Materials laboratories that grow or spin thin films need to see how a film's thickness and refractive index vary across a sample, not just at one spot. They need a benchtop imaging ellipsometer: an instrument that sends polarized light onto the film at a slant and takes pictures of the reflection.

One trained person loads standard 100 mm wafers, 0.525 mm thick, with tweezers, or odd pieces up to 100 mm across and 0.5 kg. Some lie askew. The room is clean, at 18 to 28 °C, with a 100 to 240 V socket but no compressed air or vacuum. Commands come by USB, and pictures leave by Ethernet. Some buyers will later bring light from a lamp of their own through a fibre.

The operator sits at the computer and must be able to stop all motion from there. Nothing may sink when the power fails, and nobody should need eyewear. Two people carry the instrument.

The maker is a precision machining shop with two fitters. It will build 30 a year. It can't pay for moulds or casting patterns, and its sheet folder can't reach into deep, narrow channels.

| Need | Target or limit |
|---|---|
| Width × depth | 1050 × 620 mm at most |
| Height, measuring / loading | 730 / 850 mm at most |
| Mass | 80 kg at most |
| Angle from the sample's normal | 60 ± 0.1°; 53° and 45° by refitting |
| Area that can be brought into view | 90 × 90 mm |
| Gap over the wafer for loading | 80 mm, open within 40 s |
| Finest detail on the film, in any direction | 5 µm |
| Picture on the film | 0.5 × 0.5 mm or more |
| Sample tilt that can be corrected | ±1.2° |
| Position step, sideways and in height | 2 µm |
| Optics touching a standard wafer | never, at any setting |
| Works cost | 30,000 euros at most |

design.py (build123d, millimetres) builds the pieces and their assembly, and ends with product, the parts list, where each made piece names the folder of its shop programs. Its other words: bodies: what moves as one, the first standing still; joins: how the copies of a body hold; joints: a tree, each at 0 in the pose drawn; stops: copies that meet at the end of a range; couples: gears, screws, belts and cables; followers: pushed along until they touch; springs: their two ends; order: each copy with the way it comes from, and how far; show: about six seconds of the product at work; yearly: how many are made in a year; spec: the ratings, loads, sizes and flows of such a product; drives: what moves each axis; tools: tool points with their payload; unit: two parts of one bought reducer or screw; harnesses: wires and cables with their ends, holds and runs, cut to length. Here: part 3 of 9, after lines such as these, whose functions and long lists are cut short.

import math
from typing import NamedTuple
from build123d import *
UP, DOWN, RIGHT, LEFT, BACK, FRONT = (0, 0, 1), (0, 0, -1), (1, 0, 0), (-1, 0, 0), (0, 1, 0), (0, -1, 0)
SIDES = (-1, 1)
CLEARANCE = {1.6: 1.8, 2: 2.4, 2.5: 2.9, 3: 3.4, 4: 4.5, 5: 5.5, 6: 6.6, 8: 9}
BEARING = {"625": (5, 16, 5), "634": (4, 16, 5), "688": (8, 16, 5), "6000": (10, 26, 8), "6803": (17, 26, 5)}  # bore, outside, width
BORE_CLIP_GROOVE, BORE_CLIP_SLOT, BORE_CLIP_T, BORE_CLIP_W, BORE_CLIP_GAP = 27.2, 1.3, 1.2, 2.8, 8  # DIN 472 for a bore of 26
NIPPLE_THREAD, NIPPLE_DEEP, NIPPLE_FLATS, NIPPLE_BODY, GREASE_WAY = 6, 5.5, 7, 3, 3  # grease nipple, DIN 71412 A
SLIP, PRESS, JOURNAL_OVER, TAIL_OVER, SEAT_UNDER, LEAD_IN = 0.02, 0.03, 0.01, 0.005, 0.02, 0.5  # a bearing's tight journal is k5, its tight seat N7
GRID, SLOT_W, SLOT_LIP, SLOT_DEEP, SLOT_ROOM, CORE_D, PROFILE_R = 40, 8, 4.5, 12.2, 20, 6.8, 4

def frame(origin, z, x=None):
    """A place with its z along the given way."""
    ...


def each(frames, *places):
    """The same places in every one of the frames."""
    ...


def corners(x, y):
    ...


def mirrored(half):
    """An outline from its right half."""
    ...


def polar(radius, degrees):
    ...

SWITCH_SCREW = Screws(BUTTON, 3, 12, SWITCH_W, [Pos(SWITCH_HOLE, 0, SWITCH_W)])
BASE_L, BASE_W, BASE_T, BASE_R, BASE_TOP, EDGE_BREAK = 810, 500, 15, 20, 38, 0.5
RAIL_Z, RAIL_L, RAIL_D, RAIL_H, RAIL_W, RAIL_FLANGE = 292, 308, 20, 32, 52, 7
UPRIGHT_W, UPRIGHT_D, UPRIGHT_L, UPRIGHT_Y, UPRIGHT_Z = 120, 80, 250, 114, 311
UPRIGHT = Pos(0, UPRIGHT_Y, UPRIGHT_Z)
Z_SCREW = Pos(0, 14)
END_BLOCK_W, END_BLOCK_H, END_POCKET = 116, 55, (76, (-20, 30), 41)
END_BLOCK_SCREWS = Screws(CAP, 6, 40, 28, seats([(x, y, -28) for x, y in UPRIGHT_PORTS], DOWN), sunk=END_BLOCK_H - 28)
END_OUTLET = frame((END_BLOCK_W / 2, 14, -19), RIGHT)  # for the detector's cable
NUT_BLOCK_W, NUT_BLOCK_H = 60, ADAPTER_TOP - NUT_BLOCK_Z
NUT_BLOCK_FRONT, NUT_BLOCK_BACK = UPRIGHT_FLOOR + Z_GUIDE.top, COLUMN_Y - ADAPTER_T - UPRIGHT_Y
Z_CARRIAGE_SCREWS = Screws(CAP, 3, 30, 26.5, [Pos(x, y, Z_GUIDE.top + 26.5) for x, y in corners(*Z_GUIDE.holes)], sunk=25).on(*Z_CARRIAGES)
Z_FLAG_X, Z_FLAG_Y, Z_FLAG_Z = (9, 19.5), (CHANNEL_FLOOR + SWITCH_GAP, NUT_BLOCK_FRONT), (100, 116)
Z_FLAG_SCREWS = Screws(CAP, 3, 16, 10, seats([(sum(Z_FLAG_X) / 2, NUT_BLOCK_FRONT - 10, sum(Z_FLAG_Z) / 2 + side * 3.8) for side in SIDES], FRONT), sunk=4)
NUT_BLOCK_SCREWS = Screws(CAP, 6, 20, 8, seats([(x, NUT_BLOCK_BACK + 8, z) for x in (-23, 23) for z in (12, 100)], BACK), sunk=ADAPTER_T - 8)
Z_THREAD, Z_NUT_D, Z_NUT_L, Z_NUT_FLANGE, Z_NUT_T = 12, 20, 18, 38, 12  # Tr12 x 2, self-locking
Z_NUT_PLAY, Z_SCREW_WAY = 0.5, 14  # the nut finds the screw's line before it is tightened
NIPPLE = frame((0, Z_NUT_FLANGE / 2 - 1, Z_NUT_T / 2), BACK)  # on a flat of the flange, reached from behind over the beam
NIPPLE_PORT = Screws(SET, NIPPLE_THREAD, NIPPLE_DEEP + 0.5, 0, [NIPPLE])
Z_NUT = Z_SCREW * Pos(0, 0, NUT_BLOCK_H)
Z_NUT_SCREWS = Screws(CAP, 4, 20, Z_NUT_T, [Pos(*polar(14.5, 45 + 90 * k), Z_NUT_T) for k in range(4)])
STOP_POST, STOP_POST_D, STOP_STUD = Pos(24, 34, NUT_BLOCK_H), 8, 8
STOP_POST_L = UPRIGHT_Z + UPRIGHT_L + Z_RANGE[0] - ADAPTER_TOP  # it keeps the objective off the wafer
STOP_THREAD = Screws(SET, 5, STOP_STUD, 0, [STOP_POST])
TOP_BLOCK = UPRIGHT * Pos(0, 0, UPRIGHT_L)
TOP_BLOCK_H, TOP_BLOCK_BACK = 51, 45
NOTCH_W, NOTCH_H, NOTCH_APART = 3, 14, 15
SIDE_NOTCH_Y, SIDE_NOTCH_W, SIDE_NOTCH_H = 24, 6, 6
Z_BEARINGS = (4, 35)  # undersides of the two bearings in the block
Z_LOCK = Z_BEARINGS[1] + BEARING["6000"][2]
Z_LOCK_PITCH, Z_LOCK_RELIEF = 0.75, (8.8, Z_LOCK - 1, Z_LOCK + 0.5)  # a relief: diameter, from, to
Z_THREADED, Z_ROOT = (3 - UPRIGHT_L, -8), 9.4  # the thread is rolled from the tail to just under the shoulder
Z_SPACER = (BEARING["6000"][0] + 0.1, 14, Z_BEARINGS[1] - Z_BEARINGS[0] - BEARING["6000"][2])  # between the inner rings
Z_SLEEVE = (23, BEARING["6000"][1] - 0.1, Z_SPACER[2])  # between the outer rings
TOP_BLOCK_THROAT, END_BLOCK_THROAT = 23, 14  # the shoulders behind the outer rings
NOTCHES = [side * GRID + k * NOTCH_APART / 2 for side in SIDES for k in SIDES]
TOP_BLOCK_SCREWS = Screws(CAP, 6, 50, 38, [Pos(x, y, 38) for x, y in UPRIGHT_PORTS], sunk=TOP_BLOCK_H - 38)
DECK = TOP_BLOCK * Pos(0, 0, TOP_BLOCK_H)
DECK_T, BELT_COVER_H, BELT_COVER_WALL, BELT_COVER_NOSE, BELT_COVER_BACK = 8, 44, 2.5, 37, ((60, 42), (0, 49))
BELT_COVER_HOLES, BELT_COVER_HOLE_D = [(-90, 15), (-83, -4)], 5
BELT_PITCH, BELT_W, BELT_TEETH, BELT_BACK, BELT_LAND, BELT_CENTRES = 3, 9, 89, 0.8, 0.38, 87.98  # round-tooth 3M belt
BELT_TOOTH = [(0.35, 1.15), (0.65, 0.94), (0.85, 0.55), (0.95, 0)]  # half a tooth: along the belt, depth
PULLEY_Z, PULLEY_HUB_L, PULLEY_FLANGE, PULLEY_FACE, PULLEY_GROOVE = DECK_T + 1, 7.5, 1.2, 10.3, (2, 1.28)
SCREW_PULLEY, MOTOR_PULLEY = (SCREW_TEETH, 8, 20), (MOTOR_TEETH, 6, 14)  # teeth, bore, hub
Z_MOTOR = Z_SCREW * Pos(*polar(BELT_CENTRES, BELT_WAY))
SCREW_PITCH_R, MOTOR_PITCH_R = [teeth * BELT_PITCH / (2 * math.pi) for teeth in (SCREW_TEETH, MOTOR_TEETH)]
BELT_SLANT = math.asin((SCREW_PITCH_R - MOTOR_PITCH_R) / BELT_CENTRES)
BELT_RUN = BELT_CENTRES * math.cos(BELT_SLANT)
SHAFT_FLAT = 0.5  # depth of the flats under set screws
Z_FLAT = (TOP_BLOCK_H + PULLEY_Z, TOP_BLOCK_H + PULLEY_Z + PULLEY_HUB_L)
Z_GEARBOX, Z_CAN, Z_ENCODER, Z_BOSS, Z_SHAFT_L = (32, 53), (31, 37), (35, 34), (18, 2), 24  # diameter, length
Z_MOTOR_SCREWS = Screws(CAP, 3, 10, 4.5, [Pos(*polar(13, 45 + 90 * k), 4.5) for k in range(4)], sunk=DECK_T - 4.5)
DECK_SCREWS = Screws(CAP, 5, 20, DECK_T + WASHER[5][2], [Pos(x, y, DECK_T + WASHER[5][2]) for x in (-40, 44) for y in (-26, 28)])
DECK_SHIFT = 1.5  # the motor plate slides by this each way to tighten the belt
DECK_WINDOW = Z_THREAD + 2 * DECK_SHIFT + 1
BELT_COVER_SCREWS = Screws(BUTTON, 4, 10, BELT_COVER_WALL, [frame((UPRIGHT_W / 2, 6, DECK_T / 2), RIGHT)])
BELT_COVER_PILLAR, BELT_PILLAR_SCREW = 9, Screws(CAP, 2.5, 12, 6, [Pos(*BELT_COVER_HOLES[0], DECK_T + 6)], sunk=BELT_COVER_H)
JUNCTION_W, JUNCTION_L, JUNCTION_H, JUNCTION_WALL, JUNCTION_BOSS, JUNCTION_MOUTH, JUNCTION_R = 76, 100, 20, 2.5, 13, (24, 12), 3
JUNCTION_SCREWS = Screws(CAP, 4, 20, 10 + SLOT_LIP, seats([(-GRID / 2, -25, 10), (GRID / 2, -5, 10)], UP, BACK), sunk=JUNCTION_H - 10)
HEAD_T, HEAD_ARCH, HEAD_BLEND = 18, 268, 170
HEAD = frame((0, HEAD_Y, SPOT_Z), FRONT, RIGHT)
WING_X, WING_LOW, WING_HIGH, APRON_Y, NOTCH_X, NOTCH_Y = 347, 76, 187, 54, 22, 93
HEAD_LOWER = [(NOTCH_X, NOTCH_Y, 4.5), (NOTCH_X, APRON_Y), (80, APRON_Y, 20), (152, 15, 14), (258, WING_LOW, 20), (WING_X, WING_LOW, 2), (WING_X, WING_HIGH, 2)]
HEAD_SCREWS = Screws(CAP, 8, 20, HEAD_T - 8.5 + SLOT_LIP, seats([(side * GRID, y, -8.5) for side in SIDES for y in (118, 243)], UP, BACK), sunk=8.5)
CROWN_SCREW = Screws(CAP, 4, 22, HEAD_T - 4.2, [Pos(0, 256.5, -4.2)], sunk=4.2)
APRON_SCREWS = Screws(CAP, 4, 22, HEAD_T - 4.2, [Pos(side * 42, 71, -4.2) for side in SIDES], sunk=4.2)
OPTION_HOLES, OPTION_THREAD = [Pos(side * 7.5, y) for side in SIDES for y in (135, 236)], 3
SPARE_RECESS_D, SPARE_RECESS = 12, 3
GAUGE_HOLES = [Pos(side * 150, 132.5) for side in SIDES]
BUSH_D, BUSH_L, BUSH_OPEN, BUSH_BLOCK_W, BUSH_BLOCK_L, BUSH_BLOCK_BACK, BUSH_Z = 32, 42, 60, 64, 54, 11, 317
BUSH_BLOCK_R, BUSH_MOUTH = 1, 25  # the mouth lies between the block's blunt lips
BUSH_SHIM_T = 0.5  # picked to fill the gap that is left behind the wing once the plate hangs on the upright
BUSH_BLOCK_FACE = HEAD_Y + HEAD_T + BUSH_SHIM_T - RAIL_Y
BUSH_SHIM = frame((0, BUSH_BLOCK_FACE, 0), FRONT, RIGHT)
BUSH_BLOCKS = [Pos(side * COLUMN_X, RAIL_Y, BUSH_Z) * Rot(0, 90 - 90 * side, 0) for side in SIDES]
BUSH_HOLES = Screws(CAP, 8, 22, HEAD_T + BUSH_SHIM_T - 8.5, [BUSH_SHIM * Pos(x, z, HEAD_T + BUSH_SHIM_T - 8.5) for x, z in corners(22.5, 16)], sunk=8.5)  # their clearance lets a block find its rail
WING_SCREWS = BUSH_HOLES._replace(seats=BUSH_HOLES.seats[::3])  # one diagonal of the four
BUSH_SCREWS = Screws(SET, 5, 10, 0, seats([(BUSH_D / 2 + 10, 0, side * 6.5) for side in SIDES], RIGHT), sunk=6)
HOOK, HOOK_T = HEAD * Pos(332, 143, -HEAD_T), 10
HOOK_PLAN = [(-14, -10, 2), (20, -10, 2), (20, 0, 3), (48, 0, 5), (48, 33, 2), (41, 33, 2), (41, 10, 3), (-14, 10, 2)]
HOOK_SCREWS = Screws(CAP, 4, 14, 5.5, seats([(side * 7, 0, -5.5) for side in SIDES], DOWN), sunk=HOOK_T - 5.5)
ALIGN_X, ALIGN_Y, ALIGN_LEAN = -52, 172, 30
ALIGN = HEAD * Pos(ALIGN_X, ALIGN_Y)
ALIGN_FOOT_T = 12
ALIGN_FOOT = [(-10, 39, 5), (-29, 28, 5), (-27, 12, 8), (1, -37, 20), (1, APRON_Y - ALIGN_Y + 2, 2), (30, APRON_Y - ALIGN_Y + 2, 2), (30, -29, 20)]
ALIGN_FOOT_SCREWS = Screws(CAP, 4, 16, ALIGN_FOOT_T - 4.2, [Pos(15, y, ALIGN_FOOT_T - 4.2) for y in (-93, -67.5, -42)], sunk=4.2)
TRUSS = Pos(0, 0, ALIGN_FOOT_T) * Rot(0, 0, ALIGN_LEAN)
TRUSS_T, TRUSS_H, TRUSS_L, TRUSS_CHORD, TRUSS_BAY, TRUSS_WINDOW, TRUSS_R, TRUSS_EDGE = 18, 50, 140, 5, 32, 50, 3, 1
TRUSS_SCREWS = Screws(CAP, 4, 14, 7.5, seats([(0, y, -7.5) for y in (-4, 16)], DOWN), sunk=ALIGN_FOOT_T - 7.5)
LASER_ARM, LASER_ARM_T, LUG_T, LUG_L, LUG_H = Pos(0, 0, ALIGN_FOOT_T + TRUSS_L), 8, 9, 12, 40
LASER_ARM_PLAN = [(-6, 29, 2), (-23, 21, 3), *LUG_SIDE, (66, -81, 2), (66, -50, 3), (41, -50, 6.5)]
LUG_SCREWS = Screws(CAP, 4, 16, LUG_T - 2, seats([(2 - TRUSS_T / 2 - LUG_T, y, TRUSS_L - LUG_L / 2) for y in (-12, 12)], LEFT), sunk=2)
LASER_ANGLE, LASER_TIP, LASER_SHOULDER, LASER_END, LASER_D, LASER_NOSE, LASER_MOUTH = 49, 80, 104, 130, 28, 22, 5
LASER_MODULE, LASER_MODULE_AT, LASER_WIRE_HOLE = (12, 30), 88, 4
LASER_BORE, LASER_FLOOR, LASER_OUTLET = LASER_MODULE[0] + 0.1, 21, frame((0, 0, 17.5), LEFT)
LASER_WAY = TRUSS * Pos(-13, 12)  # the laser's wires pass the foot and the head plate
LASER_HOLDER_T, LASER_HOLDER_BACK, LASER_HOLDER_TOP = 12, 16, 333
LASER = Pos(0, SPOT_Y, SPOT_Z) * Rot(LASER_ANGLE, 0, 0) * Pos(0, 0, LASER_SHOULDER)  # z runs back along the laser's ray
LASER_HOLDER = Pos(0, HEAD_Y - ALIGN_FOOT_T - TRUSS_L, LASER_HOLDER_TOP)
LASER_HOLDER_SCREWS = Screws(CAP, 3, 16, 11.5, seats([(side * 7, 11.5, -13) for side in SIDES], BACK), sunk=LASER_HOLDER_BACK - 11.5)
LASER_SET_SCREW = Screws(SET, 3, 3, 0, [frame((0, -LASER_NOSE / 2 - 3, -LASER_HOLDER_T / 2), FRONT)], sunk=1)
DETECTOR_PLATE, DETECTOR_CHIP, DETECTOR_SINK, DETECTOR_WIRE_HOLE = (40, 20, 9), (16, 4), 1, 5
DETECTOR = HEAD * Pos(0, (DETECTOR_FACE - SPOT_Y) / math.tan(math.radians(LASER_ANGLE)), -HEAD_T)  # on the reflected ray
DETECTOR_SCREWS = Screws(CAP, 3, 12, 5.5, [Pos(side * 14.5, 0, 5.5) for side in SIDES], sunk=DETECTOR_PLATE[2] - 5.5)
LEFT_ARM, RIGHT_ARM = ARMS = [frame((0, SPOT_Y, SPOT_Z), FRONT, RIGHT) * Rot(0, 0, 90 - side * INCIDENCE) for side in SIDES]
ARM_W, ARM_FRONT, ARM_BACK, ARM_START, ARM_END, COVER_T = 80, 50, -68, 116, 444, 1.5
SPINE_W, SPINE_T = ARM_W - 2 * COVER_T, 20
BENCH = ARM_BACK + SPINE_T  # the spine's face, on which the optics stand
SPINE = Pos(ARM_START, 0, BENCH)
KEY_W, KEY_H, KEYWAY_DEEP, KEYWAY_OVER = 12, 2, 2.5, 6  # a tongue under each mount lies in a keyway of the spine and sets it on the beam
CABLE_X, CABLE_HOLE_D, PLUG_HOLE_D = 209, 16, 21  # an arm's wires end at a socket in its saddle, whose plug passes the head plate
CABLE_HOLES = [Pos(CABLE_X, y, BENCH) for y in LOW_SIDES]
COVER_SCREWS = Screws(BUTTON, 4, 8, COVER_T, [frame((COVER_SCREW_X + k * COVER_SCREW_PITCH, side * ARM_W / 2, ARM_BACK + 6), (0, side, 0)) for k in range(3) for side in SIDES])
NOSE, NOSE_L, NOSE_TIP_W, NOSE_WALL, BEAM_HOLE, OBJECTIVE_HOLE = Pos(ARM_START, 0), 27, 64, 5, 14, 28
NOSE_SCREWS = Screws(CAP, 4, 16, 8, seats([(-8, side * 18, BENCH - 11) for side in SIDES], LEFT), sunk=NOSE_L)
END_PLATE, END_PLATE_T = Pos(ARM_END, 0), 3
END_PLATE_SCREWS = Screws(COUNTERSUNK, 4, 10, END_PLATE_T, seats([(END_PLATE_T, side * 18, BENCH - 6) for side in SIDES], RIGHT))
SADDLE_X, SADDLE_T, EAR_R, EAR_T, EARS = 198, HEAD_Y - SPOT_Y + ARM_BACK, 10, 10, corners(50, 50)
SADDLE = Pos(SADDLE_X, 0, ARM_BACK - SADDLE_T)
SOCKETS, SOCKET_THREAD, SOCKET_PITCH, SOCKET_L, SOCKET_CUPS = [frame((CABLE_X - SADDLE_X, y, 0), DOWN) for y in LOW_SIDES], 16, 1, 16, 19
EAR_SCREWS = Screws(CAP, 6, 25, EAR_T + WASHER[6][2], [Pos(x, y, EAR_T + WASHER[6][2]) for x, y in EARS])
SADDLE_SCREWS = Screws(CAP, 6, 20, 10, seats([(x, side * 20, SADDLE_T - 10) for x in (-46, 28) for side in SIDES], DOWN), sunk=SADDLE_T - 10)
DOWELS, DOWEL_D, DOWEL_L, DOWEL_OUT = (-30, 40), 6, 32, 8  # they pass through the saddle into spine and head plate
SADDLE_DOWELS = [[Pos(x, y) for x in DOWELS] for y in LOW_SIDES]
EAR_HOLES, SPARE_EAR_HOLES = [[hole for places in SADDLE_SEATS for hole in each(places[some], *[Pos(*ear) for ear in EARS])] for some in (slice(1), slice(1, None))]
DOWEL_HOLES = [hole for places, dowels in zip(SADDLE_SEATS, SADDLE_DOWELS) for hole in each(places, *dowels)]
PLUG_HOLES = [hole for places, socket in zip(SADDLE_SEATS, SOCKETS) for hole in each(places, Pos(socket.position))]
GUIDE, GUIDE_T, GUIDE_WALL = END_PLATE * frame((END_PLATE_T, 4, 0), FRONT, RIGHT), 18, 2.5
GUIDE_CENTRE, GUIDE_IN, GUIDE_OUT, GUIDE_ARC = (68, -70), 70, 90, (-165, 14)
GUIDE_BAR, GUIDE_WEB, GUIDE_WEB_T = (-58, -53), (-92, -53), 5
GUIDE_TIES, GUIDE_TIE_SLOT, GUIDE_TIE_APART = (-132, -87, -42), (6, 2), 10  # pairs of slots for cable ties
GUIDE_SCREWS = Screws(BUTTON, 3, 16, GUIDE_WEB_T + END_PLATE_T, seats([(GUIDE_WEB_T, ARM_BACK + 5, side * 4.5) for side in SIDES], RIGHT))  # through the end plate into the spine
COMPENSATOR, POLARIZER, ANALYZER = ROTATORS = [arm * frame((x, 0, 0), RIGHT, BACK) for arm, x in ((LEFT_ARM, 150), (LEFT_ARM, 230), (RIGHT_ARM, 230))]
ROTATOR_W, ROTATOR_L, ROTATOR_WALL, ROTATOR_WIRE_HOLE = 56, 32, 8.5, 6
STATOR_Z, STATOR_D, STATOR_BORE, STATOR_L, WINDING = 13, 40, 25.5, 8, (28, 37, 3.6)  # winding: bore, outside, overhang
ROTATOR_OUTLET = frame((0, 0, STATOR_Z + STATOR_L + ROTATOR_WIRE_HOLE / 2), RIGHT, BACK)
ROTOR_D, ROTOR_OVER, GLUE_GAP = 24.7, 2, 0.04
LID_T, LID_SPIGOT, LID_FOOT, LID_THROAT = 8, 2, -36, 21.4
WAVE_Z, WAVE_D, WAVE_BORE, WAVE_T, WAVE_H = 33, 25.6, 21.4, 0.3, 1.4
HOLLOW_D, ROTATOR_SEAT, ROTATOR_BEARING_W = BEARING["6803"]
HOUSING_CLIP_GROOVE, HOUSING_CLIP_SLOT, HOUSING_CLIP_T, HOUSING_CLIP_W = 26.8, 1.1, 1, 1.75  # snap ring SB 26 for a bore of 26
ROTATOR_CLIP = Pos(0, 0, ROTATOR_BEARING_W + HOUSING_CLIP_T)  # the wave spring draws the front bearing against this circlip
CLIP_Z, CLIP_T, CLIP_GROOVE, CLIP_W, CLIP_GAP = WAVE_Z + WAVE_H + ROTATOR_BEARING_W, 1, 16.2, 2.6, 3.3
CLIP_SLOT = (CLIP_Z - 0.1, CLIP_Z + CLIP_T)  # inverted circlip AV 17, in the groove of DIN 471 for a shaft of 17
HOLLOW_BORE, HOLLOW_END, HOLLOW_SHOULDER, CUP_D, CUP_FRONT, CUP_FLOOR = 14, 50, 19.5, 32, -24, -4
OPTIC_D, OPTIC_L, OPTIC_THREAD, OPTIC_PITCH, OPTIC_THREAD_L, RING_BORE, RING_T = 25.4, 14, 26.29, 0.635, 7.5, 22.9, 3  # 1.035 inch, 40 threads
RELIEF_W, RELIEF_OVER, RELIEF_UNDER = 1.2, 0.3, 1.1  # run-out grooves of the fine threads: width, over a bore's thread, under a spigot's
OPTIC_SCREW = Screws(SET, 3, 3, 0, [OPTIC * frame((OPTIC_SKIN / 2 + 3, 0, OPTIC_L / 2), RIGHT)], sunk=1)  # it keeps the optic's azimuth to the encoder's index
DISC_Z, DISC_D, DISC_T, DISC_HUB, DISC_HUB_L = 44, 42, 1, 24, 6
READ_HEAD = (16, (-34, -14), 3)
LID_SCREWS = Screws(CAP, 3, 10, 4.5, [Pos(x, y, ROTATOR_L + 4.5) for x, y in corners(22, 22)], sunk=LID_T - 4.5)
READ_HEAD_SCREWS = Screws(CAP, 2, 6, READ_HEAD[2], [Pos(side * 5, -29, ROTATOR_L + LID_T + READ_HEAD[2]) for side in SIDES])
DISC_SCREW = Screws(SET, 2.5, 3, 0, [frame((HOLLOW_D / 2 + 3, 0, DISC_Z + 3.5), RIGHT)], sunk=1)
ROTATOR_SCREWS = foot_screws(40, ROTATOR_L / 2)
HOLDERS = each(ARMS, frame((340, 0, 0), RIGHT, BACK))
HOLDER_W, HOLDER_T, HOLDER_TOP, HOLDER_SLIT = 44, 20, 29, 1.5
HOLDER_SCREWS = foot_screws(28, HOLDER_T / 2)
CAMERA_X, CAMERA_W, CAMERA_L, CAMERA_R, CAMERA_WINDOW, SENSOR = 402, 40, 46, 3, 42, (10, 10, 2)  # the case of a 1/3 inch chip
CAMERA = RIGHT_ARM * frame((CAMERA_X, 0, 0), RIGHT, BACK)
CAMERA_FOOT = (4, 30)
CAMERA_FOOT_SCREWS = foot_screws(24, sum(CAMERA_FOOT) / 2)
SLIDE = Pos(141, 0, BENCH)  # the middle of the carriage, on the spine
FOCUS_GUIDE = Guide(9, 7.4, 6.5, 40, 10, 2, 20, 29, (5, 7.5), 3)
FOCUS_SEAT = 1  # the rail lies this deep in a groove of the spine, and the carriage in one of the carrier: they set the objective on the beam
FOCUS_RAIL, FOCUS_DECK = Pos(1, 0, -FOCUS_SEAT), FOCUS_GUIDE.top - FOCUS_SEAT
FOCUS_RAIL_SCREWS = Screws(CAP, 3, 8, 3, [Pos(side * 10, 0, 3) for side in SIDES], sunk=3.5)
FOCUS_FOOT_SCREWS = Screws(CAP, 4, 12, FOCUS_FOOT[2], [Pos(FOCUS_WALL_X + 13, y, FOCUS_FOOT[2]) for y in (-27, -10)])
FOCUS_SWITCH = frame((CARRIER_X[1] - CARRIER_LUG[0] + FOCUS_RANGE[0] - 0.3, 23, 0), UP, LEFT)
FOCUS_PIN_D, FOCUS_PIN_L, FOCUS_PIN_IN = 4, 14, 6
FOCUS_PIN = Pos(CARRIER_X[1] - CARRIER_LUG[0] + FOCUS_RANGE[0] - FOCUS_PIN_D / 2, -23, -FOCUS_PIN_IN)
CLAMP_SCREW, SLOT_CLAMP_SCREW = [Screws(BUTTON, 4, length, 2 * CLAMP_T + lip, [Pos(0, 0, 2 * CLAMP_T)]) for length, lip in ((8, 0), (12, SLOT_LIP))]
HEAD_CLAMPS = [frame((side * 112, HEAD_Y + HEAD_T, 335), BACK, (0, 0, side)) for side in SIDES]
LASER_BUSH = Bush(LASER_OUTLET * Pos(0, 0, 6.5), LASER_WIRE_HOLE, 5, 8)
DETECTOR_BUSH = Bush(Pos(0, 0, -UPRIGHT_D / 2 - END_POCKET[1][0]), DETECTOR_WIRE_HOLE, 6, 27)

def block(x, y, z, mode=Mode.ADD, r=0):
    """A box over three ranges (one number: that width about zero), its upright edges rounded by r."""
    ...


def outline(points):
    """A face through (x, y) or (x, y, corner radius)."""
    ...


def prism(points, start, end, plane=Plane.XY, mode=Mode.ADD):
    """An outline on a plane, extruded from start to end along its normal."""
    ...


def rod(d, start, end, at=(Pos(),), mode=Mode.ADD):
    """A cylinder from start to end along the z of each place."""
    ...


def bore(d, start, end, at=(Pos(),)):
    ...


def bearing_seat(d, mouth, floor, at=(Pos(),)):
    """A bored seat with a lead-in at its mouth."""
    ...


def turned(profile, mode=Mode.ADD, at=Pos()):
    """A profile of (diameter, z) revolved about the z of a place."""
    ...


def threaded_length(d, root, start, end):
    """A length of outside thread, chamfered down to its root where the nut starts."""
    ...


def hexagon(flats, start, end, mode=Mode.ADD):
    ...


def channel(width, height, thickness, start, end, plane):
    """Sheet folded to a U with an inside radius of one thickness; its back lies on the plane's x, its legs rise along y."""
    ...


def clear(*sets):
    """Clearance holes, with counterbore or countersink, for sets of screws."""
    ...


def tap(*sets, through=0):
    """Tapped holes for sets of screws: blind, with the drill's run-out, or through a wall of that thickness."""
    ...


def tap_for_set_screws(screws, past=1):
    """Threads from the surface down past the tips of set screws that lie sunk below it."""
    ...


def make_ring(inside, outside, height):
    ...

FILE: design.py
def make_nut_block():
    with BuildPart() as part:
        block(NUT_BLOCK_W, (NUT_BLOCK_FRONT, NUT_BLOCK_BACK), (0, NUT_BLOCK_H))
        bore(Z_SCREW_WAY, 0, NUT_BLOCK_H, [Z_SCREW])
        bore(Z_NUT_D + Z_NUT_PLAY, 0, -Z_NUT_L - Z_NUT_PLAY, [Z_NUT])
        clear(Z_CARRIAGE_SCREWS)
        tap(NUT_BLOCK_SCREWS, Z_NUT_SCREWS.on(Z_NUT), STOP_THREAD, Z_FLAG_SCREWS)
    return part.part


def make_height_flag():
    with BuildPart() as flag:
        block(Z_FLAG_X, Z_FLAG_Y, Z_FLAG_Z)
        clear(Z_FLAG_SCREWS)
    return flag.part


def make_height_nut():
    with BuildPart() as nut:
        turned([(Z_THREAD, Z_NUT_T), (Z_NUT_FLANGE, Z_NUT_T), (Z_NUT_FLANGE, 0), (Z_NUT_D, 0), (Z_NUT_D, 1 - Z_NUT_L), (Z_NUT_D - 2, -Z_NUT_L), (Z_THREAD, -Z_NUT_L)])
        block(Z_NUT_FLANGE, (NIPPLE.position.Y, Z_NUT_FLANGE), (0, Z_NUT_T), Mode.SUBTRACT)
        tap(NIPPLE_PORT)
        bore(GREASE_WAY, 0, -NIPPLE.position.Y, [NIPPLE])
        clear(Z_NUT_SCREWS)
    return nut.part


def make_stop_post():
    with BuildPart() as post:
        hexagon(STOP_POST_D, 0, STOP_POST_L)
        rod(STOP_THREAD.d, 0, -STOP_STUD)
        chamfer(post.edges().sort_by(Axis.Z)[0], EDGE_BREAK)
    return post.part


def make_height_screw():
    """z = 0 is the upright's top. The shoulder carries the head through the bearings."""
    (tail, _, tail_l), lock, seat = BEARING["688"], BEARING["6000"][0], SCREW_PULLEY[1]
    neck, neck_low, neck_high = Z_LOCK_RELIEF
    with BuildPart() as part:
        rod(tail + TAIL_OVER, -UPRIGHT_L - tail_l - 1, -UPRIGHT_L)
        rod(Z_ROOT, -UPRIGHT_L, Z_THREADED[0])
        threaded_length(Z_THREAD, Z_ROOT, Z_THREADED[0], Z_BEARINGS[0])
        rod(lock + JOURNAL_OVER, Z_BEARINGS[0], neck_low)
        rod(neck, neck_low, neck_high)
        threaded_length(lock, neck, TOP_BLOCK_H, neck_high)
        rod(seat - SLIP, TOP_BLOCK_H, Z_FLAT[1] + PULLEY_FACE + PULLEY_FLANGE + 2)
        ends = part.edges().filter_by(GeomType.CIRCLE).sort_by(Axis.Z)
        chamfer([ends[0], ends[-1]], LEAD_IN)
        block((seat / 2 - SHAFT_FLAT, seat), seat, Z_FLAT, Mode.SUBTRACT)
    return part.part


def make_height_spacer():
    return make_ring(*Z_SPACER)


def make_height_sleeve():
    return make_ring(*Z_SLEEVE)


def make_bore_circlip():
    with BuildPart() as clip:
        rod(BORE_CLIP_GROOVE, -BORE_CLIP_T, 0)
        bore(BORE_CLIP_GROOVE - 2 * BORE_CLIP_W, -BORE_CLIP_T, 0)
        block(BORE_CLIP_GAP, (0, BORE_CLIP_GROOVE), (-BORE_CLIP_T, 0), Mode.SUBTRACT)
        bore(BORE_CLIP_W / 2, -BORE_CLIP_T, 0, [Pos(*polar((BORE_CLIP_GROOVE - BORE_CLIP_W) / 2, 90 + side * 28)) for side in SIDES])
    return clip.part


def make_end_block():
    _, seat, width = BEARING["688"]
    pocket_w, pocket_y, pocket_deep = END_POCKET
    with BuildPart() as part:
        block(END_BLOCK_W, UPRIGHT_D, (-END_BLOCK_H, 0), r=2)
        block(pocket_w, pocket_y, (-END_BLOCK_H, pocket_deep - END_BLOCK_H), Mode.SUBTRACT, r=9)
        bearing_seat(seat, 0, -width - LEAD_IN, [Z_SCREW])  # the tail bearing floats
        bore(END_BLOCK_THROAT, 0, -END_BLOCK_H, [Z_SCREW])
        bore(DETECTOR_BUSH.hole, 0, -UPRIGHT_D / 2 - pocket_y[0], [UPRIGHT.inverse() * DETECTOR])
        bore(DETECTOR_WIRE_HOLE, 0, (pocket_w - END_BLOCK_W) / 2, [END_OUTLET])
        clear(END_BLOCK_SCREWS)
        tap(APRON_SCREWS.on(HEAD).within(UPRIGHT), DETECTOR_SCREWS.on(DETECTOR).within(UPRIGHT))
    return part.part


def make_bearing_block():
    front = -UPRIGHT_D / 2
    with BuildPart() as part:
        block(UPRIGHT_W, (front, TOP_BLOCK_BACK), (0, TOP_BLOCK_H), r=2)
        bore(TOP_BLOCK_THROAT, 0, TOP_BLOCK_H, [Z_SCREW])
        bearing_seat(BEARING["6000"][1] - SEAT_UNDER, 0, Z_LOCK, [Z_SCREW])
        bore(BORE_CLIP_GROOVE, Z_BEARINGS[0] - BORE_CLIP_SLOT, Z_BEARINGS[0], [Z_SCREW])
        with BuildSketch(Plane.XZ.offset(-front)):
            with Locations(*[(x, 0) for x in NOTCHES]):
                SlotOverall(2 * NOTCH_H, NOTCH_W, rotation=90)
        extrude(amount=-NOTCH_W, mode=Mode.SUBTRACT)
        with BuildSketch(*[Plane.YZ.offset(side * UPRIGHT_W / 2) for side in SIDES]):
            with Locations((SIDE_NOTCH_Y, 0)):
                SlotOverall(2 * SIDE_NOTCH_H, SIDE_NOTCH_W, rotation=90)
        extrude(amount=NOTCH_W, both=True, mode=Mode.SUBTRACT)
        clear(TOP_BLOCK_SCREWS)
        tap(DECK_SCREWS.on(DECK).within(TOP_BLOCK))
    return part.part


def belt_cover_plan(inset):
    """The cover's outline, round about the motor, drawn in by inset."""
    nose, (corner, crown) = Vector(Z_MOTOR.position), BELT_COVER_BACK
    reach = Vector(crown) - nose
    tangent = math.degrees(math.atan2(reach.Y, reach.X) + math.acos(BELT_COVER_NOSE / reach.length))
    back, tip, front = [nose + polar(BELT_COVER_NOSE, angle) for angle in (tangent, 180, 270)]
    with BuildSketch(mode=Mode.PRIVATE) as plan:
        with BuildLine():
            Polyline(front, (UPRIGHT_W / 2, front.Y), corner, crown, back)
            ThreePointArc(back, tip, front)
        make_face()
        if inset:
            offset(amount=-inset, kind=Kind.INTERSECTION)
        fillet(plan.vertices().sort_by(Axis.Y)[-1], 150 - inset)
        fillet(plan.vertices().sort_by(Axis.X)[-2:], 2)
    return plan.sketch


def make_motor_plate():
    with BuildPart() as plate:
        extrude(belt_cover_plan(BELT_COVER_WALL + DECK_SHIFT), amount=DECK_T, dir=UP)
        pad = UPRIGHT_W / 2 - BELT_COVER_WALL  # for the cover's screw; its flanks lean, so that the cutter runs through
        prism([(pad - 2 * DECK_SHIFT, -GRID / 2 - 4), (pad, 6 - GRID / 2, 8), (pad, GRID / 2 - 6, 8), (pad - 2 * DECK_SHIFT, GRID / 2 + 4)], 0, DECK_T)
        fillet(plate.edges().filter_by(Axis.Z).filter_by(lambda edge: abs(edge.center().X - pad + DECK_SHIFT) < 0.01 and abs(edge.center().Y) < GRID / 2), 8)
        bore(Z_BOSS[0], 0, DECK_T, [Z_MOTOR])
        bore(DECK_WINDOW, 0, DECK_T, [Z_SCREW])
        clear(Z_MOTOR_SCREWS.on(Z_MOTOR))
        with BuildSketch():
            with Locations(*[(seat.position.X, seat.position.Y) for seat in DECK_SCREWS.seats]):
                SlotCenterToCenter(2 * DECK_SHIFT, CLEARANCE[DECK_SCREWS.d])
        extrude(amount=DECK_T, mode=Mode.SUBTRACT)
        tap(BELT_COVER_SCREWS)
        tap(BELT_PILLAR_SCREW, through=DECK_T)
    return plate.part


def make_belt_cover():
    with BuildPart() as cover:
        extrude(belt_cover_plan(0), amount=BELT_COVER_H, dir=UP)
        chamfer(cover.edges().group_by(Axis.Z)[-1], EDGE_BREAK)
        extrude(belt_cover_plan(BELT_COVER_WALL), amount=BELT_COVER_H - BELT_COVER_WALL, dir=UP, mode=Mode.SUBTRACT)
        rod(BELT_COVER_PILLAR, DECK_T, BELT_COVER_H, [Pos(*BELT_COVER_HOLES[0])])
        bore(BELT_COVER_HOLE_D, BELT_COVER_H - BELT_COVER_WALL, BELT_COVER_H, [Pos(*BELT_COVER_HOLES[1])])
        clear(BELT_COVER_SCREWS, BELT_PILLAR_SCREW)
    return cover.part


def make_height_gearbox():
    with BuildPart() as gearbox:
        rod(Z_GEARBOX[0], 0, -Z_GEARBOX[1])
        rod(Z_BOSS[0] - 0.04, 0, Z_BOSS[1])
        bore(MOTOR_PULLEY[1] + 0.06, Z_BOSS[1], -Z_SHAFT_L / 2)
        tap(Z_MOTOR_SCREWS)
    return gearbox.part


def make_height_motor():
    """The can and, below it, the ribbed encoder housing."""
    (can_d, can_l), (encoder_d, encoder_l) = Z_CAN, Z_ENCODER
    with BuildPart() as motor:
        rod(can_d, 0, -can_l)
        rod(encoder_d, -can_l, -can_l - encoder_l)
        chamfer(motor.edges().sort_by(Axis.Z)[0], 1.5)
        for k in range(1, 4):
            z = -can_l - k * encoder_l / 4
            turned([(encoder_d, z - 0.5), (encoder_d - 1, z), (encoder_d, z + 0.5)], Mode.SUBTRACT)
    return motor.part


def make_motor_shaft(d, inside, length, flat):
    """An output shaft with a flat toward +x on its end."""
    with BuildPart() as shaft:
        rod(d, -inside, length)
        block((d / 2 - SHAFT_FLAT, d), d, (length - flat, length), Mode.SUBTRACT)
    return shaft.part


def make_pulley(teeth, hole, hub, set_screw):
    tips = teeth * BELT_PITCH / math.pi - 2 * BELT_LAND
    low, high = PULLEY_HUB_L + PULLEY_FLANGE, PULLEY_HUB_L + PULLEY_FLANGE + PULLEY_FACE
    groove_w, groove_deep = PULLEY_GROOVE
    with BuildPart() as pulley:
        with BuildSketch(Plane.XY.offset(low)):
            Circle(tips / 2)
            with PolarLocations(tips / 2, teeth):
                SlotOverall(2 * groove_deep, groove_w, mode=Mode.SUBTRACT)
        extrude(amount=PULLEY_FACE)
        rod(round(tips + 4.6), 0, PULLEY_FLANGE, [Pos(0, 0, PULLEY_HUB_L), Pos(0, 0, high)])
        rod(hub, 0, PULLEY_HUB_L)
        bore(hole, 0, high + PULLEY_FLANGE)
        tap_for_set_screws(set_screw)
    return pulley.part


def belt_point(s, h):
    """The point s along the pitch line, clockwise from where it leaves the screw's pulley, and h outside it."""
    r1, r2, a = SCREW_PITCH_R, MOTOR_PITCH_R, BELT_SLANT
    wrap = r2 * (math.pi - 2 * a)
    if s < BELT_RUN:
        return (r1 + h) * math.sin(a) + s * math.cos(a), (r1 + h) * math.cos(a) - s * math.sin(a)
    if s < BELT_RUN + wrap:
        turn = math.pi / 2 - a - (s - BELT_RUN) / r2
        return BELT_CENTRES + (r2 + h) * math.cos(turn), (r2 + h) * math.sin(turn)
    if s < 2 * BELT_RUN + wrap:
        x, y = belt_point(2 * BELT_RUN + wrap - s, h)
        return x, -y
    turn = a - math.pi / 2 - (s - 2 * BELT_RUN - wrap) / r1
    return (r1 + h) * math.cos(turn), (r1 + h) * math.sin(turn)


def make_belt():
    tooth = [(-u, deep) for u, deep in reversed(BELT_TOOTH)] + BELT_TOOTH
    inside = [belt_point((k + 0.5) * BELT_PITCH + u, -BELT_LAND - deep) for k in range(BELT_TEETH) for u, deep in tooth]
    (x1, y1), (x2, y2) = belt_point(0, BELT_BACK), belt_point(BELT_RUN, BELT_BACK)
    with BuildPart() as belt:
        with BuildSketch():
            with BuildLine():
                Line((x1, -y1), (x2, -y2))
                ThreePointArc((x2, -y2), (BELT_CENTRES + MOTOR_PITCH_R + BELT_BACK, 0), (x2, y2))
                Line((x2, y2), (x1, y1))
                ThreePointArc((x1, y1), (-SCREW_PITCH_R - BELT_BACK, 0), (x1, -y1))
            make_face()
        extrude(amount=BELT_W / 2, both=True)
        prism(inside, -BELT_W, BELT_W, mode=Mode.SUBTRACT)
    return belt.part


def make_junction_box():
    mouth_w, mouth_h = JUNCTION_MOUTH
    with BuildPart() as box:
        block(JUNCTION_W, JUNCTION_L, (0, JUNCTION_H))
        fillet(box.edges().filter_by(Axis.Y).group_by(Axis.Z)[-1], JUNCTION_R)
        block(JUNCTION_W - 2 * JUNCTION_WALL, JUNCTION_L - 2 * JUNCTION_WALL, (0, JUNCTION_H - JUNCTION_WALL), Mode.SUBTRACT, r=4.5)
        rod(JUNCTION_BOSS, 0, JUNCTION_H, [Pos(seat.position.X, seat.position.Y) for seat in JUNCTION_SCREWS.seats])
        block(mouth_w, (-JUNCTION_L / 2, JUNCTION_WALL - JUNCTION_L / 2), (0, mouth_h), Mode.SUBTRACT)  # the cables' way
        clear(JUNCTION_SCREWS)
    return box.part

# ---- Head plate and alignment unit

def make_head_plate():
    with BuildPart() as plate:
        with BuildSketch() as plan:
            Circle(HEAD_ARCH)
            with Locations((0, WING_HIGH)):
                Rectangle(2 * WING_X, 2 * HEAD_ARCH, align=(Align.CENTER, Align.MAX), mode=Mode.SUBTRACT)
            add(outline(mirrored(HEAD_LOWER)))
            foot = math.sqrt(HEAD_ARCH ** 2 - WING_HIGH ** 2)
            fillet([plan.vertices().sort_by_distance((side * foot, WING_HIGH, 0))[0] for side in SIDES], HEAD_BLEND)
        extrude(amount=-HEAD_T)
        clear(HEAD_SCREWS, CROWN_SCREW, APRON_SCREWS, WING_SCREWS.on(*BUSH_BLOCKS).within(HEAD))
        tap(ALIGN_FOOT_SCREWS.on(ALIGN).within(HEAD), HOOK_SCREWS.on(HOOK).within(HEAD), CLAMP_SCREW.on(*HEAD_CLAMPS).within(HEAD))
        bore(PLUG_HOLE_D, 0, -HEAD_T, PLUG_HOLES)
        bore(LASER_WIRE_HOLE, -ALIGN_FOOT_T, -ALIGN_FOOT_T - HEAD_T, [HEAD.inverse() * ALIGN * LASER_WAY])
        bore(OPTION_THREAD, 0, -HEAD_T, OPTION_HOLES)
        bore(EAR_SCREWS.d, 0, -HEAD_T, GAUGE_HOLES)
        bore(SPARE_RECESS_D, 0, -SPARE_RECESS, GAUGE_HOLES)
        bore(EAR_SCREWS.d, 0, -HEAD_T, EAR_HOLES + SPARE_EAR_HOLES)
        bore(SPARE_RECESS_D, 0, -SPARE_RECESS, SPARE_EAR_HOLES)
        bore(DOWEL_D + SLIP, 0, -HEAD_T, DOWEL_HOLES)
    return plate.part


def make_bush_block():
    with BuildPart() as part:
        block(BUSH_BLOCK_W, (BUSH_BLOCK_FACE, BUSH_BLOCK_BACK), BUSH_BLOCK_L, r=BUSH_BLOCK_R)
        bore(BUSH_D, -BUSH_BLOCK_L / 2, BUSH_BLOCK_L / 2)
        block(BUSH_MOUTH, (0, BUSH_D), BUSH_BLOCK_L, Mode.SUBTRACT)
        tap(BUSH_HOLES)
        tap_for_set_screws(BUSH_SCREWS)
    return part.part


def make_bush_shim():
    with BuildPart() as shim:
        block(BUSH_BLOCK_W - 2 * BUSH_BLOCK_R, BUSH_BLOCK_L, (0, BUSH_SHIM_T), r=BUSH_BLOCK_R)
        clear(BUSH_HOLES.within(BUSH_SHIM))
    return shim.part


def make_ball_bush():
    with BuildPart() as bush:
        rod(BUSH_D, -BUSH_L / 2, BUSH_L / 2)
        chamfer(bush.edges().filter_by(GeomType.CIRCLE), EDGE_BREAK)
        bore(RAIL_D + 0.04, -BUSH_L / 2, BUSH_L / 2)
        prism([(0, 0), *[polar(BUSH_D, 90 + side * BUSH_OPEN / 2) for side in SIDES]], -BUSH_L, BUSH_L, mode=Mode.SUBTRACT)
    return bush.part


def make_cable_hook():
    with BuildPart() as hook:
        prism(HOOK_PLAN, -HOOK_T, 0)
        clear(HOOK_SCREWS)
    return hook.part


def make_alignment_foot():
    with BuildPart() as foot:
        prism(ALIGN_FOOT, 0, ALIGN_FOOT_T)
        bore(LASER_WIRE_HOLE, 0, -ALIGN_FOOT_T, [LASER_WAY])
        clear(ALIGN_FOOT_SCREWS, TRUSS_SCREWS.on(TRUSS))
    return foot.part


def make_truss():
    half = TRUSS_H / 2 - TRUSS_CHORD
    with BuildPart() as truss:
        block(TRUSS_T, TRUSS_H, (0, TRUSS_L), r=TRUSS_EDGE)
        for bay, way in ((-1, 1), (0, -1), (1, 1)):
            middle = TRUSS_L / 2 + bay * TRUSS_BAY
            window = [(-way * half, middle - TRUSS_WINDOW / 2), (-way * half, middle + TRUSS_WINDOW / 2), (way * (half + TRUSS_R), middle)]
            prism([(*corner, TRUSS_R) for corner in window], -TRUSS_T, TRUSS_T, Plane.YZ, Mode.SUBTRACT)
        tap(TRUSS_SCREWS, LUG_SCREWS)
    return truss.part


def make_laser_arm():
    with BuildPart() as arm:
        prism(LASER_ARM_PLAN, 0, LASER_ARM_T)
        with Locations(Rot(0, 0, ALIGN_LEAN) * Pos(-(TRUSS_T + LUG_T) / 2, 0, (LASER_ARM_T - LUG_L) / 2)):
            Box(LUG_T, LUG_H, LUG_L + LASER_ARM_T)
        clear(LUG_SCREWS.on(TRUSS).within(LASER_ARM))
        tap(LASER_HOLDER_SCREWS.on(LASER_HOLDER).within(ALIGN * LASER_ARM))
    return arm.part


def make_laser_holder():
    """An upright pad whose lower end bends forward into an eye square to the ray."""
    ray = LASER_HOLDER.inverse() * LASER
    near, far = [(ray * Pos(0, 0, z)).position for z in (0, -LASER_HOLDER_T)]
    rise = math.tan(math.radians(LASER_ANGLE))
    side_view = [(0, 0), (0, near.Z - near.Y * rise), (near.Y, near.Z), (far.Y, far.Z), (LASER_HOLDER_BACK, far.Z + (LASER_HOLDER_BACK - far.Y) * rise, 10), (LASER_HOLDER_BACK, 0)]
    with BuildPart() as holder:
        prism(side_view, -LASER_D / 2, LASER_D / 2, Plane.YZ)
        rod(LASER_D, 0, -LASER_HOLDER_T, [ray])
        bore(LASER_NOSE, 0, -LASER_HOLDER_T, [ray])
        clear(LASER_HOLDER_SCREWS)
        tap_for_set_screws(LASER_SET_SCREW.on(ray))
    return holder.part


def make_laser_barrel():
    tip, end, nose = LASER_TIP - LASER_SHOULDER, LASER_END - LASER_SHOULDER, LASER_NOSE - 2 * SLIP
    with BuildPart() as barrel:
        turned([(0, end), (LASER_D - 1, end), (LASER_D, end - 0.5), (LASER_D, 0), (nose, 0), (nose, tip + 1), (nose - 2, tip), (LASER_BORE, tip), (LASER_BORE, LASER_FLOOR), (0, LASER_FLOOR)])
        bore(LASER_BUSH.hole, 0, LASER_D, [LASER_OUTLET])
    return barrel.part


def make_laser_module():
    with BuildPart() as module:
        rod(LASER_MODULE[0], 0, LASER_MODULE[1])
        bore(LASER_MOUTH, 0, 2)
    return module.part


def make_detector_mount():
    width, height, thick = DETECTOR_PLATE
    with BuildPart() as mount:
        block(width, height, (0, thick), r=3)
        block(DETECTOR_CHIP[0] + 0.2, height, (thick - DETECTOR_SINK, thick), Mode.SUBTRACT)
        bore(DETECTOR_BUSH.hole, 0, thick)
        clear(DETECTOR_SCREWS)
    return mount.part


def make_position_detector():
    side, thick = DETECTOR_CHIP
    with BuildPart() as detector:
        block(side, side, (0, thick))
        block(side - 5, side - 5, (thick - 0.3, thick), Mode.SUBTRACT)
    return detector.part


# ---- Arms

def make_pin(d, length):
    with BuildPart() as pin:
        rod(d, 0, length)
        chamfer(pin.edges().filter_by(GeomType.CIRCLE), d / 10)
    return pin.part


def make_saddle():
    """It has the holes of both hands, and so fits either arm."""
    (x, y) = EARS[-1]
    with BuildPart() as saddle:
        with BuildSketch() as plan:
            Rectangle(2 * (x + EAR_R), SPINE_W)
            with Locations((-x, 0), (x, 0)):
                SlotCenterToCenter(2 * y, 2 * EAR_R, rotation=90)
            fillet([plan.vertices().sort_by_distance((*corner, 0))[0] for corner in corners(x - EAR_R, SPINE_W / 2)], 6)
        extrude(amount=EAR_T)
        block(2 * (x + EAR_R), SPINE_W, (0, SADDLE_T))
        bore(DOWEL_D - SEAT_UNDER, 0, SADDLE_T, sum(SADDLE_DOWELS, []))
        bore(SOCKET_THREAD, 0, -SADDLE_T, SOCKETS)
        clear(EAR_SCREWS, SADDLE_SCREWS)
    return saddle.part


def spine_blank(k, *mounts):
    """What both spines share: the bar, a keyway for each mount, the cable hole and the holes for saddle, nose, end plate and cover."""
    block((0, ARM_END - ARM_START), SPINE_W, (-SPINE_T, 0))
    for mount, (start, end) in mounts:
        x = ((ARMS[k] * SPINE).inverse() * mount).position.X
        block((x + start - KEYWAY_OVER, x + end + KEYWAY_OVER), KEY_W, (-KEYWAY_DEEP, 0), Mode.SUBTRACT, r=5)
    bore(CABLE_HOLE_D, 0, -SPINE_T, [SPINE.inverse() * CABLE_HOLES[k]])
    bore(DOWEL_D + SLIP, SADDLE_T, DOWEL_L - DOWEL_OUT + 2, each([SPINE.inverse() * SADDLE], *SADDLE_DOWELS[k]))
    tap(*[screws.within(SPINE) for screws in (COVER_SCREWS, NOSE_SCREWS.on(NOSE), END_PLATE_SCREWS.on(END_PLATE), SADDLE_SCREWS.on(SADDLE))])


def make_left_spine():
    with BuildPart() as spine:
        spine_blank(0, (COMPENSATOR, (0, ROTATOR_L)), (POLARIZER, (0, ROTATOR_L)), (HOLDERS[0], (0, HOLDER_T)))
        clear(*[screws.within(LEFT_ARM * SPINE) for screws in (ROTATOR_SCREWS.on(COMPENSATOR, POLARIZER), HOLDER_SCREWS.on(HOLDERS[0]))])
        tap(GUIDE_SCREWS.on(GUIDE).within(SPINE))
    return spine.part


def make_right_spine():
    with BuildPart() as spine:
        spine_blank(1, (ANALYZER, (0, ROTATOR_L)), (HOLDERS[1], (0, HOLDER_T)), (CAMERA, CAMERA_FOOT))
        clear(*[screws.within(RIGHT_ARM * SPINE) for screws in (ROTATOR_SCREWS.on(ANALYZER), HOLDER_SCREWS.on(HOLDERS[1]), CAMERA_FOOT_SCREWS.on(CAMERA))])
        tap(*[screws.on(SLIDE).within(SPINE) for screws in (FOCUS_RAIL_SCREWS.on(FOCUS_RAIL), FOCUS_FOOT_SCREWS, SWITCH_SCREW.on(FOCUS_SWITCH))])
        with BuildSketch(Plane(SPINE.inverse() * SLIDE * FOCUS_RAIL)):
            RectangleRounded(FOCUS_GUIDE.length + 8, FOCUS_GUIDE.width + SLIP, 3.5)
        extrude(amount=FOCUS_SEAT, mode=Mode.SUBTRACT)
        bore(FOCUS_PIN_D - SEAT_UNDER, -2, FOCUS_PIN_IN, [SPINE.inverse() * SLIDE * FOCUS_PIN])
    return spine.part


def make_arm_cover():
    with BuildPart() as cover:
        channel(ARM_W, ARM_FRONT - ARM_BACK, COVER_T, 0.2, ARM_END - ARM_START - 0.2, Plane((0, 0, ARM_FRONT), FRONT, RIGHT))
        clear(COVER_SCREWS.within(NOSE))
    return cover.part


def nose_with(hole):
    with BuildPart() as nose:
        prism([(0, -ARM_W / 2), (0, ARM_W / 2), (-NOSE_L, NOSE_TIP_W / 2), (-NOSE_L, -NOSE_TIP_W / 2)], ARM_BACK, ARM_FRONT)
        fillet(nose.edges().group_by(Axis.Z)[-1].filter_by(Axis.Y, reverse=True), 2 * COVER_T)
        pocket = [(y, z, 6) for y, z in mirrored([(NOSE_TIP_W / 2 - NOSE_WALL, BENCH + NOSE_WALL), (NOSE_TIP_W / 2 - NOSE_WALL, ARM_FRONT - NOSE_WALL)])]
        prism(pocket, NOSE_WALL - NOSE_L, 0, Plane.YZ, Mode.SUBTRACT)
        bore(hole, 0, NOSE_L, [frame((0, 0, 0), LEFT)])
        clear(NOSE_SCREWS)
    return nose.part


def make_left_nose():
    return nose_with(BEAM_HOLE)


def make_right_nose():
    return nose_with(OBJECTIVE_HOLE)


def end_plate_blank():
    prism([(-ARM_W / 2, ARM_BACK), (ARM_W / 2, ARM_BACK), (ARM_W / 2, ARM_FRONT, 2 * COVER_T), (-ARM_W / 2, ARM_FRONT, 2 * COVER_T)], 0, END_PLATE_T, Plane.YZ)
    clear(END_PLATE_SCREWS)


def make_left_end_plate():
    with BuildPart() as plate:
        end_plate_blank()
        clear(GUIDE_SCREWS.on(GUIDE).within(END_PLATE))
    return plate.part


def make_right_end_plate():
    with BuildPart() as plate:
        end_plate_blank()
        with BuildSketch(Plane.YZ):
            RectangleRounded(CAMERA_WINDOW, CAMERA_WINDOW, CAMERA_R + 1)
        extrude(amount=END_PLATE_T, mode=Mode.SUBTRACT)
    return plate.part


def make_fibre_guide():
    """A channel bent to a light fibre's least radius, held by a straight bar and a web."""
    (cx, cy), (start, end), half = GUIDE_CENTRE, GUIDE_ARC, GUIDE_T / 2
    section = [(GUIDE_IN, half), (GUIDE_OUT, half), (GUIDE_OUT, half - GUIDE_WALL), (GUIDE_IN + 2 * GUIDE_WALL, half - GUIDE_WALL, 5)]
    section += [(r, -z, *rest) for r, z, *rest in reversed(section)]
    with BuildPart() as guide:
        revolve(Pos(cx, cy) * Rot(0, 0, start) * (Plane.XZ * outline(section)), Axis((cx, cy, 0), UP), end - start)
        with Locations(*[Pos(cx, cy, side * GUIDE_TIE_APART / 2) * Rot(0, 0, angle) * Pos(GUIDE_IN, 0) for angle in GUIDE_TIES for side in SIDES]):
            Box(GUIDE_OUT - GUIDE_IN, *GUIDE_TIE_SLOT, mode=Mode.SUBTRACT)
        block((0, cx + GUIDE_IN), GUIDE_BAR, GUIDE_T)
        block((0, GUIDE_WEB_T), GUIDE_WEB, GUIDE_T)
        clear(GUIDE_SCREWS)
    return guide.part


def mount_blank(width, top, span, r=5):
    """A block that stands on the spine, with its tongue."""
    prism(mirrored([((KEY_W - SLIP) / 2, BENCH - KEY_H), ((KEY_W - SLIP) / 2, BENCH), (width / 2, BENCH), (width / 2, top, *[r] * bool(r))]), *span)


def inside_thread(d, mouth, end):
    """The profile of a fine thread in a bore, from its mouth to the floor of its run-out."""
    last = end + math.copysign(RELIEF_W, mouth - end)
    return [(d, mouth), (d, last), (d + RELIEF_OVER, last), (d + RELIEF_OVER, end)]


def spigot_thread(d, shoulder, tip):
    """The profile of a fine thread on a spigot, from the run-out at its shoulder to its chamfered tip."""
    out = math.copysign(1, tip - shoulder)
    return [(d - RELIEF_UNDER, shoulder), (d - RELIEF_UNDER, shoulder + out * RELIEF_W), (d, shoulder + out * RELIEF_W), (d, tip - 0.4 * out), (d - 0.8, tip)]


def make_rotator_housing():
    with BuildPart() as housing:
        mount_blank(ROTATOR_W, ROTATOR_W / 2, (0, ROTATOR_L))
        bearing_seat(ROTATOR_SEAT, 0, ROTATOR_WALL)
        bore(HOUSING_CLIP_GROOVE, 0, -HOUSING_CLIP_SLOT, [ROTATOR_CLIP])
        bore(WINDING[1] + 1, ROTATOR_WALL, STATOR_Z)
        bearing_seat(STATOR_D + GLUE_GAP, ROTATOR_L, STATOR_Z)
        bore(ROTATOR_WIRE_HOLE, 0, ROTATOR_W, [ROTATOR_OUTLET])
        tap(LID_SCREWS, ROTATOR_SCREWS)
    return housing.part


def make_rotator_lid():
    seat = Pos(0, 0, ROTATOR_L)
    with BuildPart() as lid:
        block(ROTATOR_W, (LID_FOOT, ROTATOR_W / 2), (0, LID_T), r=5)
        rod(STATOR_D + GLUE_GAP - SLIP, -LID_SPIGOT, 0)
        chamfer(lid.edges().sort_by(Axis.Z)[0], LEAD_IN)
        bore(LID_THROAT, -LID_SPIGOT, LID_T)
        bearing_seat(ROTATOR_SEAT, LID_T, WAVE_Z - ROTATOR_L)
        clear(LID_SCREWS.within(seat))
        tap(READ_HEAD_SCREWS.within(seat))
    return lid.part


def make_hollow_shaft():
    thread_end, (groove_start, groove_end), journal = CUP_FRONT + OPTIC_THREAD_L, CLIP_SLOT, HOLLOW_D + JOURNAL_OVER
    with BuildPart() as shaft:
        turned([*inside_thread(OPTIC_THREAD, CUP_FRONT, thread_end), (OPTIC_D, thread_end), (OPTIC_D, CUP_FLOOR), (HOLLOW_BORE, CUP_FLOOR), (HOLLOW_BORE, HOLLOW_END),
                (journal - 2 * LEAD_IN, HOLLOW_END), (journal, HOLLOW_END - LEAD_IN), (journal, groove_end), (CLIP_GROOVE, groove_end), (CLIP_GROOVE, groove_start), (journal, groove_start),
                (journal, 0), (HOLLOW_SHOULDER, 0), (HOLLOW_SHOULDER, -1), (CUP_D, -1), (CUP_D, CUP_FRONT + LEAD_IN), (CUP_D - 2 * LEAD_IN, CUP_FRONT)])
        tap_for_set_screws(OPTIC_SCREW)
    return shaft.part


def make_stator():
    inside, outside, over = WINDING
    with BuildPart() as stator:
        rod(outside, -over, STATOR_L + over)  # the potted winding
        bore(inside, -over, STATOR_L + over)
        rod(STATOR_D, 0, STATOR_L)
        bore(STATOR_BORE, 0, STATOR_L)
    return stator.part


def make_wave_washer(inside, outside, height, thickness):
    wave = (height - thickness) / 2
    rims = [Edge.make_spline([(*polar(d / 2, angle), wave + wave * math.cos(math.radians(3 * angle))) for angle in range(0, 360, 10)], periodic=True) for d in (inside, outside)]
    with BuildPart() as washer:
        extrude(Face.make_surface_from_curves(*rims), amount=thickness, dir=UP)
    return washer.part


def make_housing_circlip():
    with BuildPart() as clip:
        rod(HOUSING_CLIP_GROOVE, -HOUSING_CLIP_T, 0)
        bore(HOUSING_CLIP_GROOVE - 2 * HOUSING_CLIP_W, -HOUSING_CLIP_T, 0)
        block(CLIP_GAP, (0, HOUSING_CLIP_GROOVE), (-HOUSING_CLIP_T, 0), Mode.SUBTRACT)
    return clip.part


def make_circlip():
    with BuildPart() as clip:
        rod(CLIP_GROOVE + 2 * CLIP_W, 0, CLIP_T)
        bore(CLIP_GROOVE, 0, CLIP_T)
        block(CLIP_GAP, (-CLIP_GROOVE, 0), (0, CLIP_T), Mode.SUBTRACT)
        bore(CLIP_W / 2, 0, CLIP_T, [Pos(*polar((CLIP_GROOVE + CLIP_W) / 2, side * 20 - 90)) for side in SIDES])
    return clip.part


def make_encoder_disc():
    with BuildPart() as disc:
        rod(DISC_D, 0, DISC_T)
        rod(DISC_HUB, 0, DISC_HUB_L)
        bore(HOLLOW_D + JOURNAL_OVER + SLIP, 0, DISC_HUB_L)
        tap_for_set_screws(DISC_SCREW.within(Pos(0, 0, DISC_Z)))
    return disc.part


def make_read_head():
    width, span, height = READ_HEAD
    with BuildPart() as head:
        block(width, span, (0, height), r=1)
        clear(READ_HEAD_SCREWS.within(Pos(0, 0, ROTATOR_L + LID_T)))
    return head.part


def make_disc(d, thickness):
    with BuildPart() as disc:
        rod(d, 0, thickness)
    return disc.part
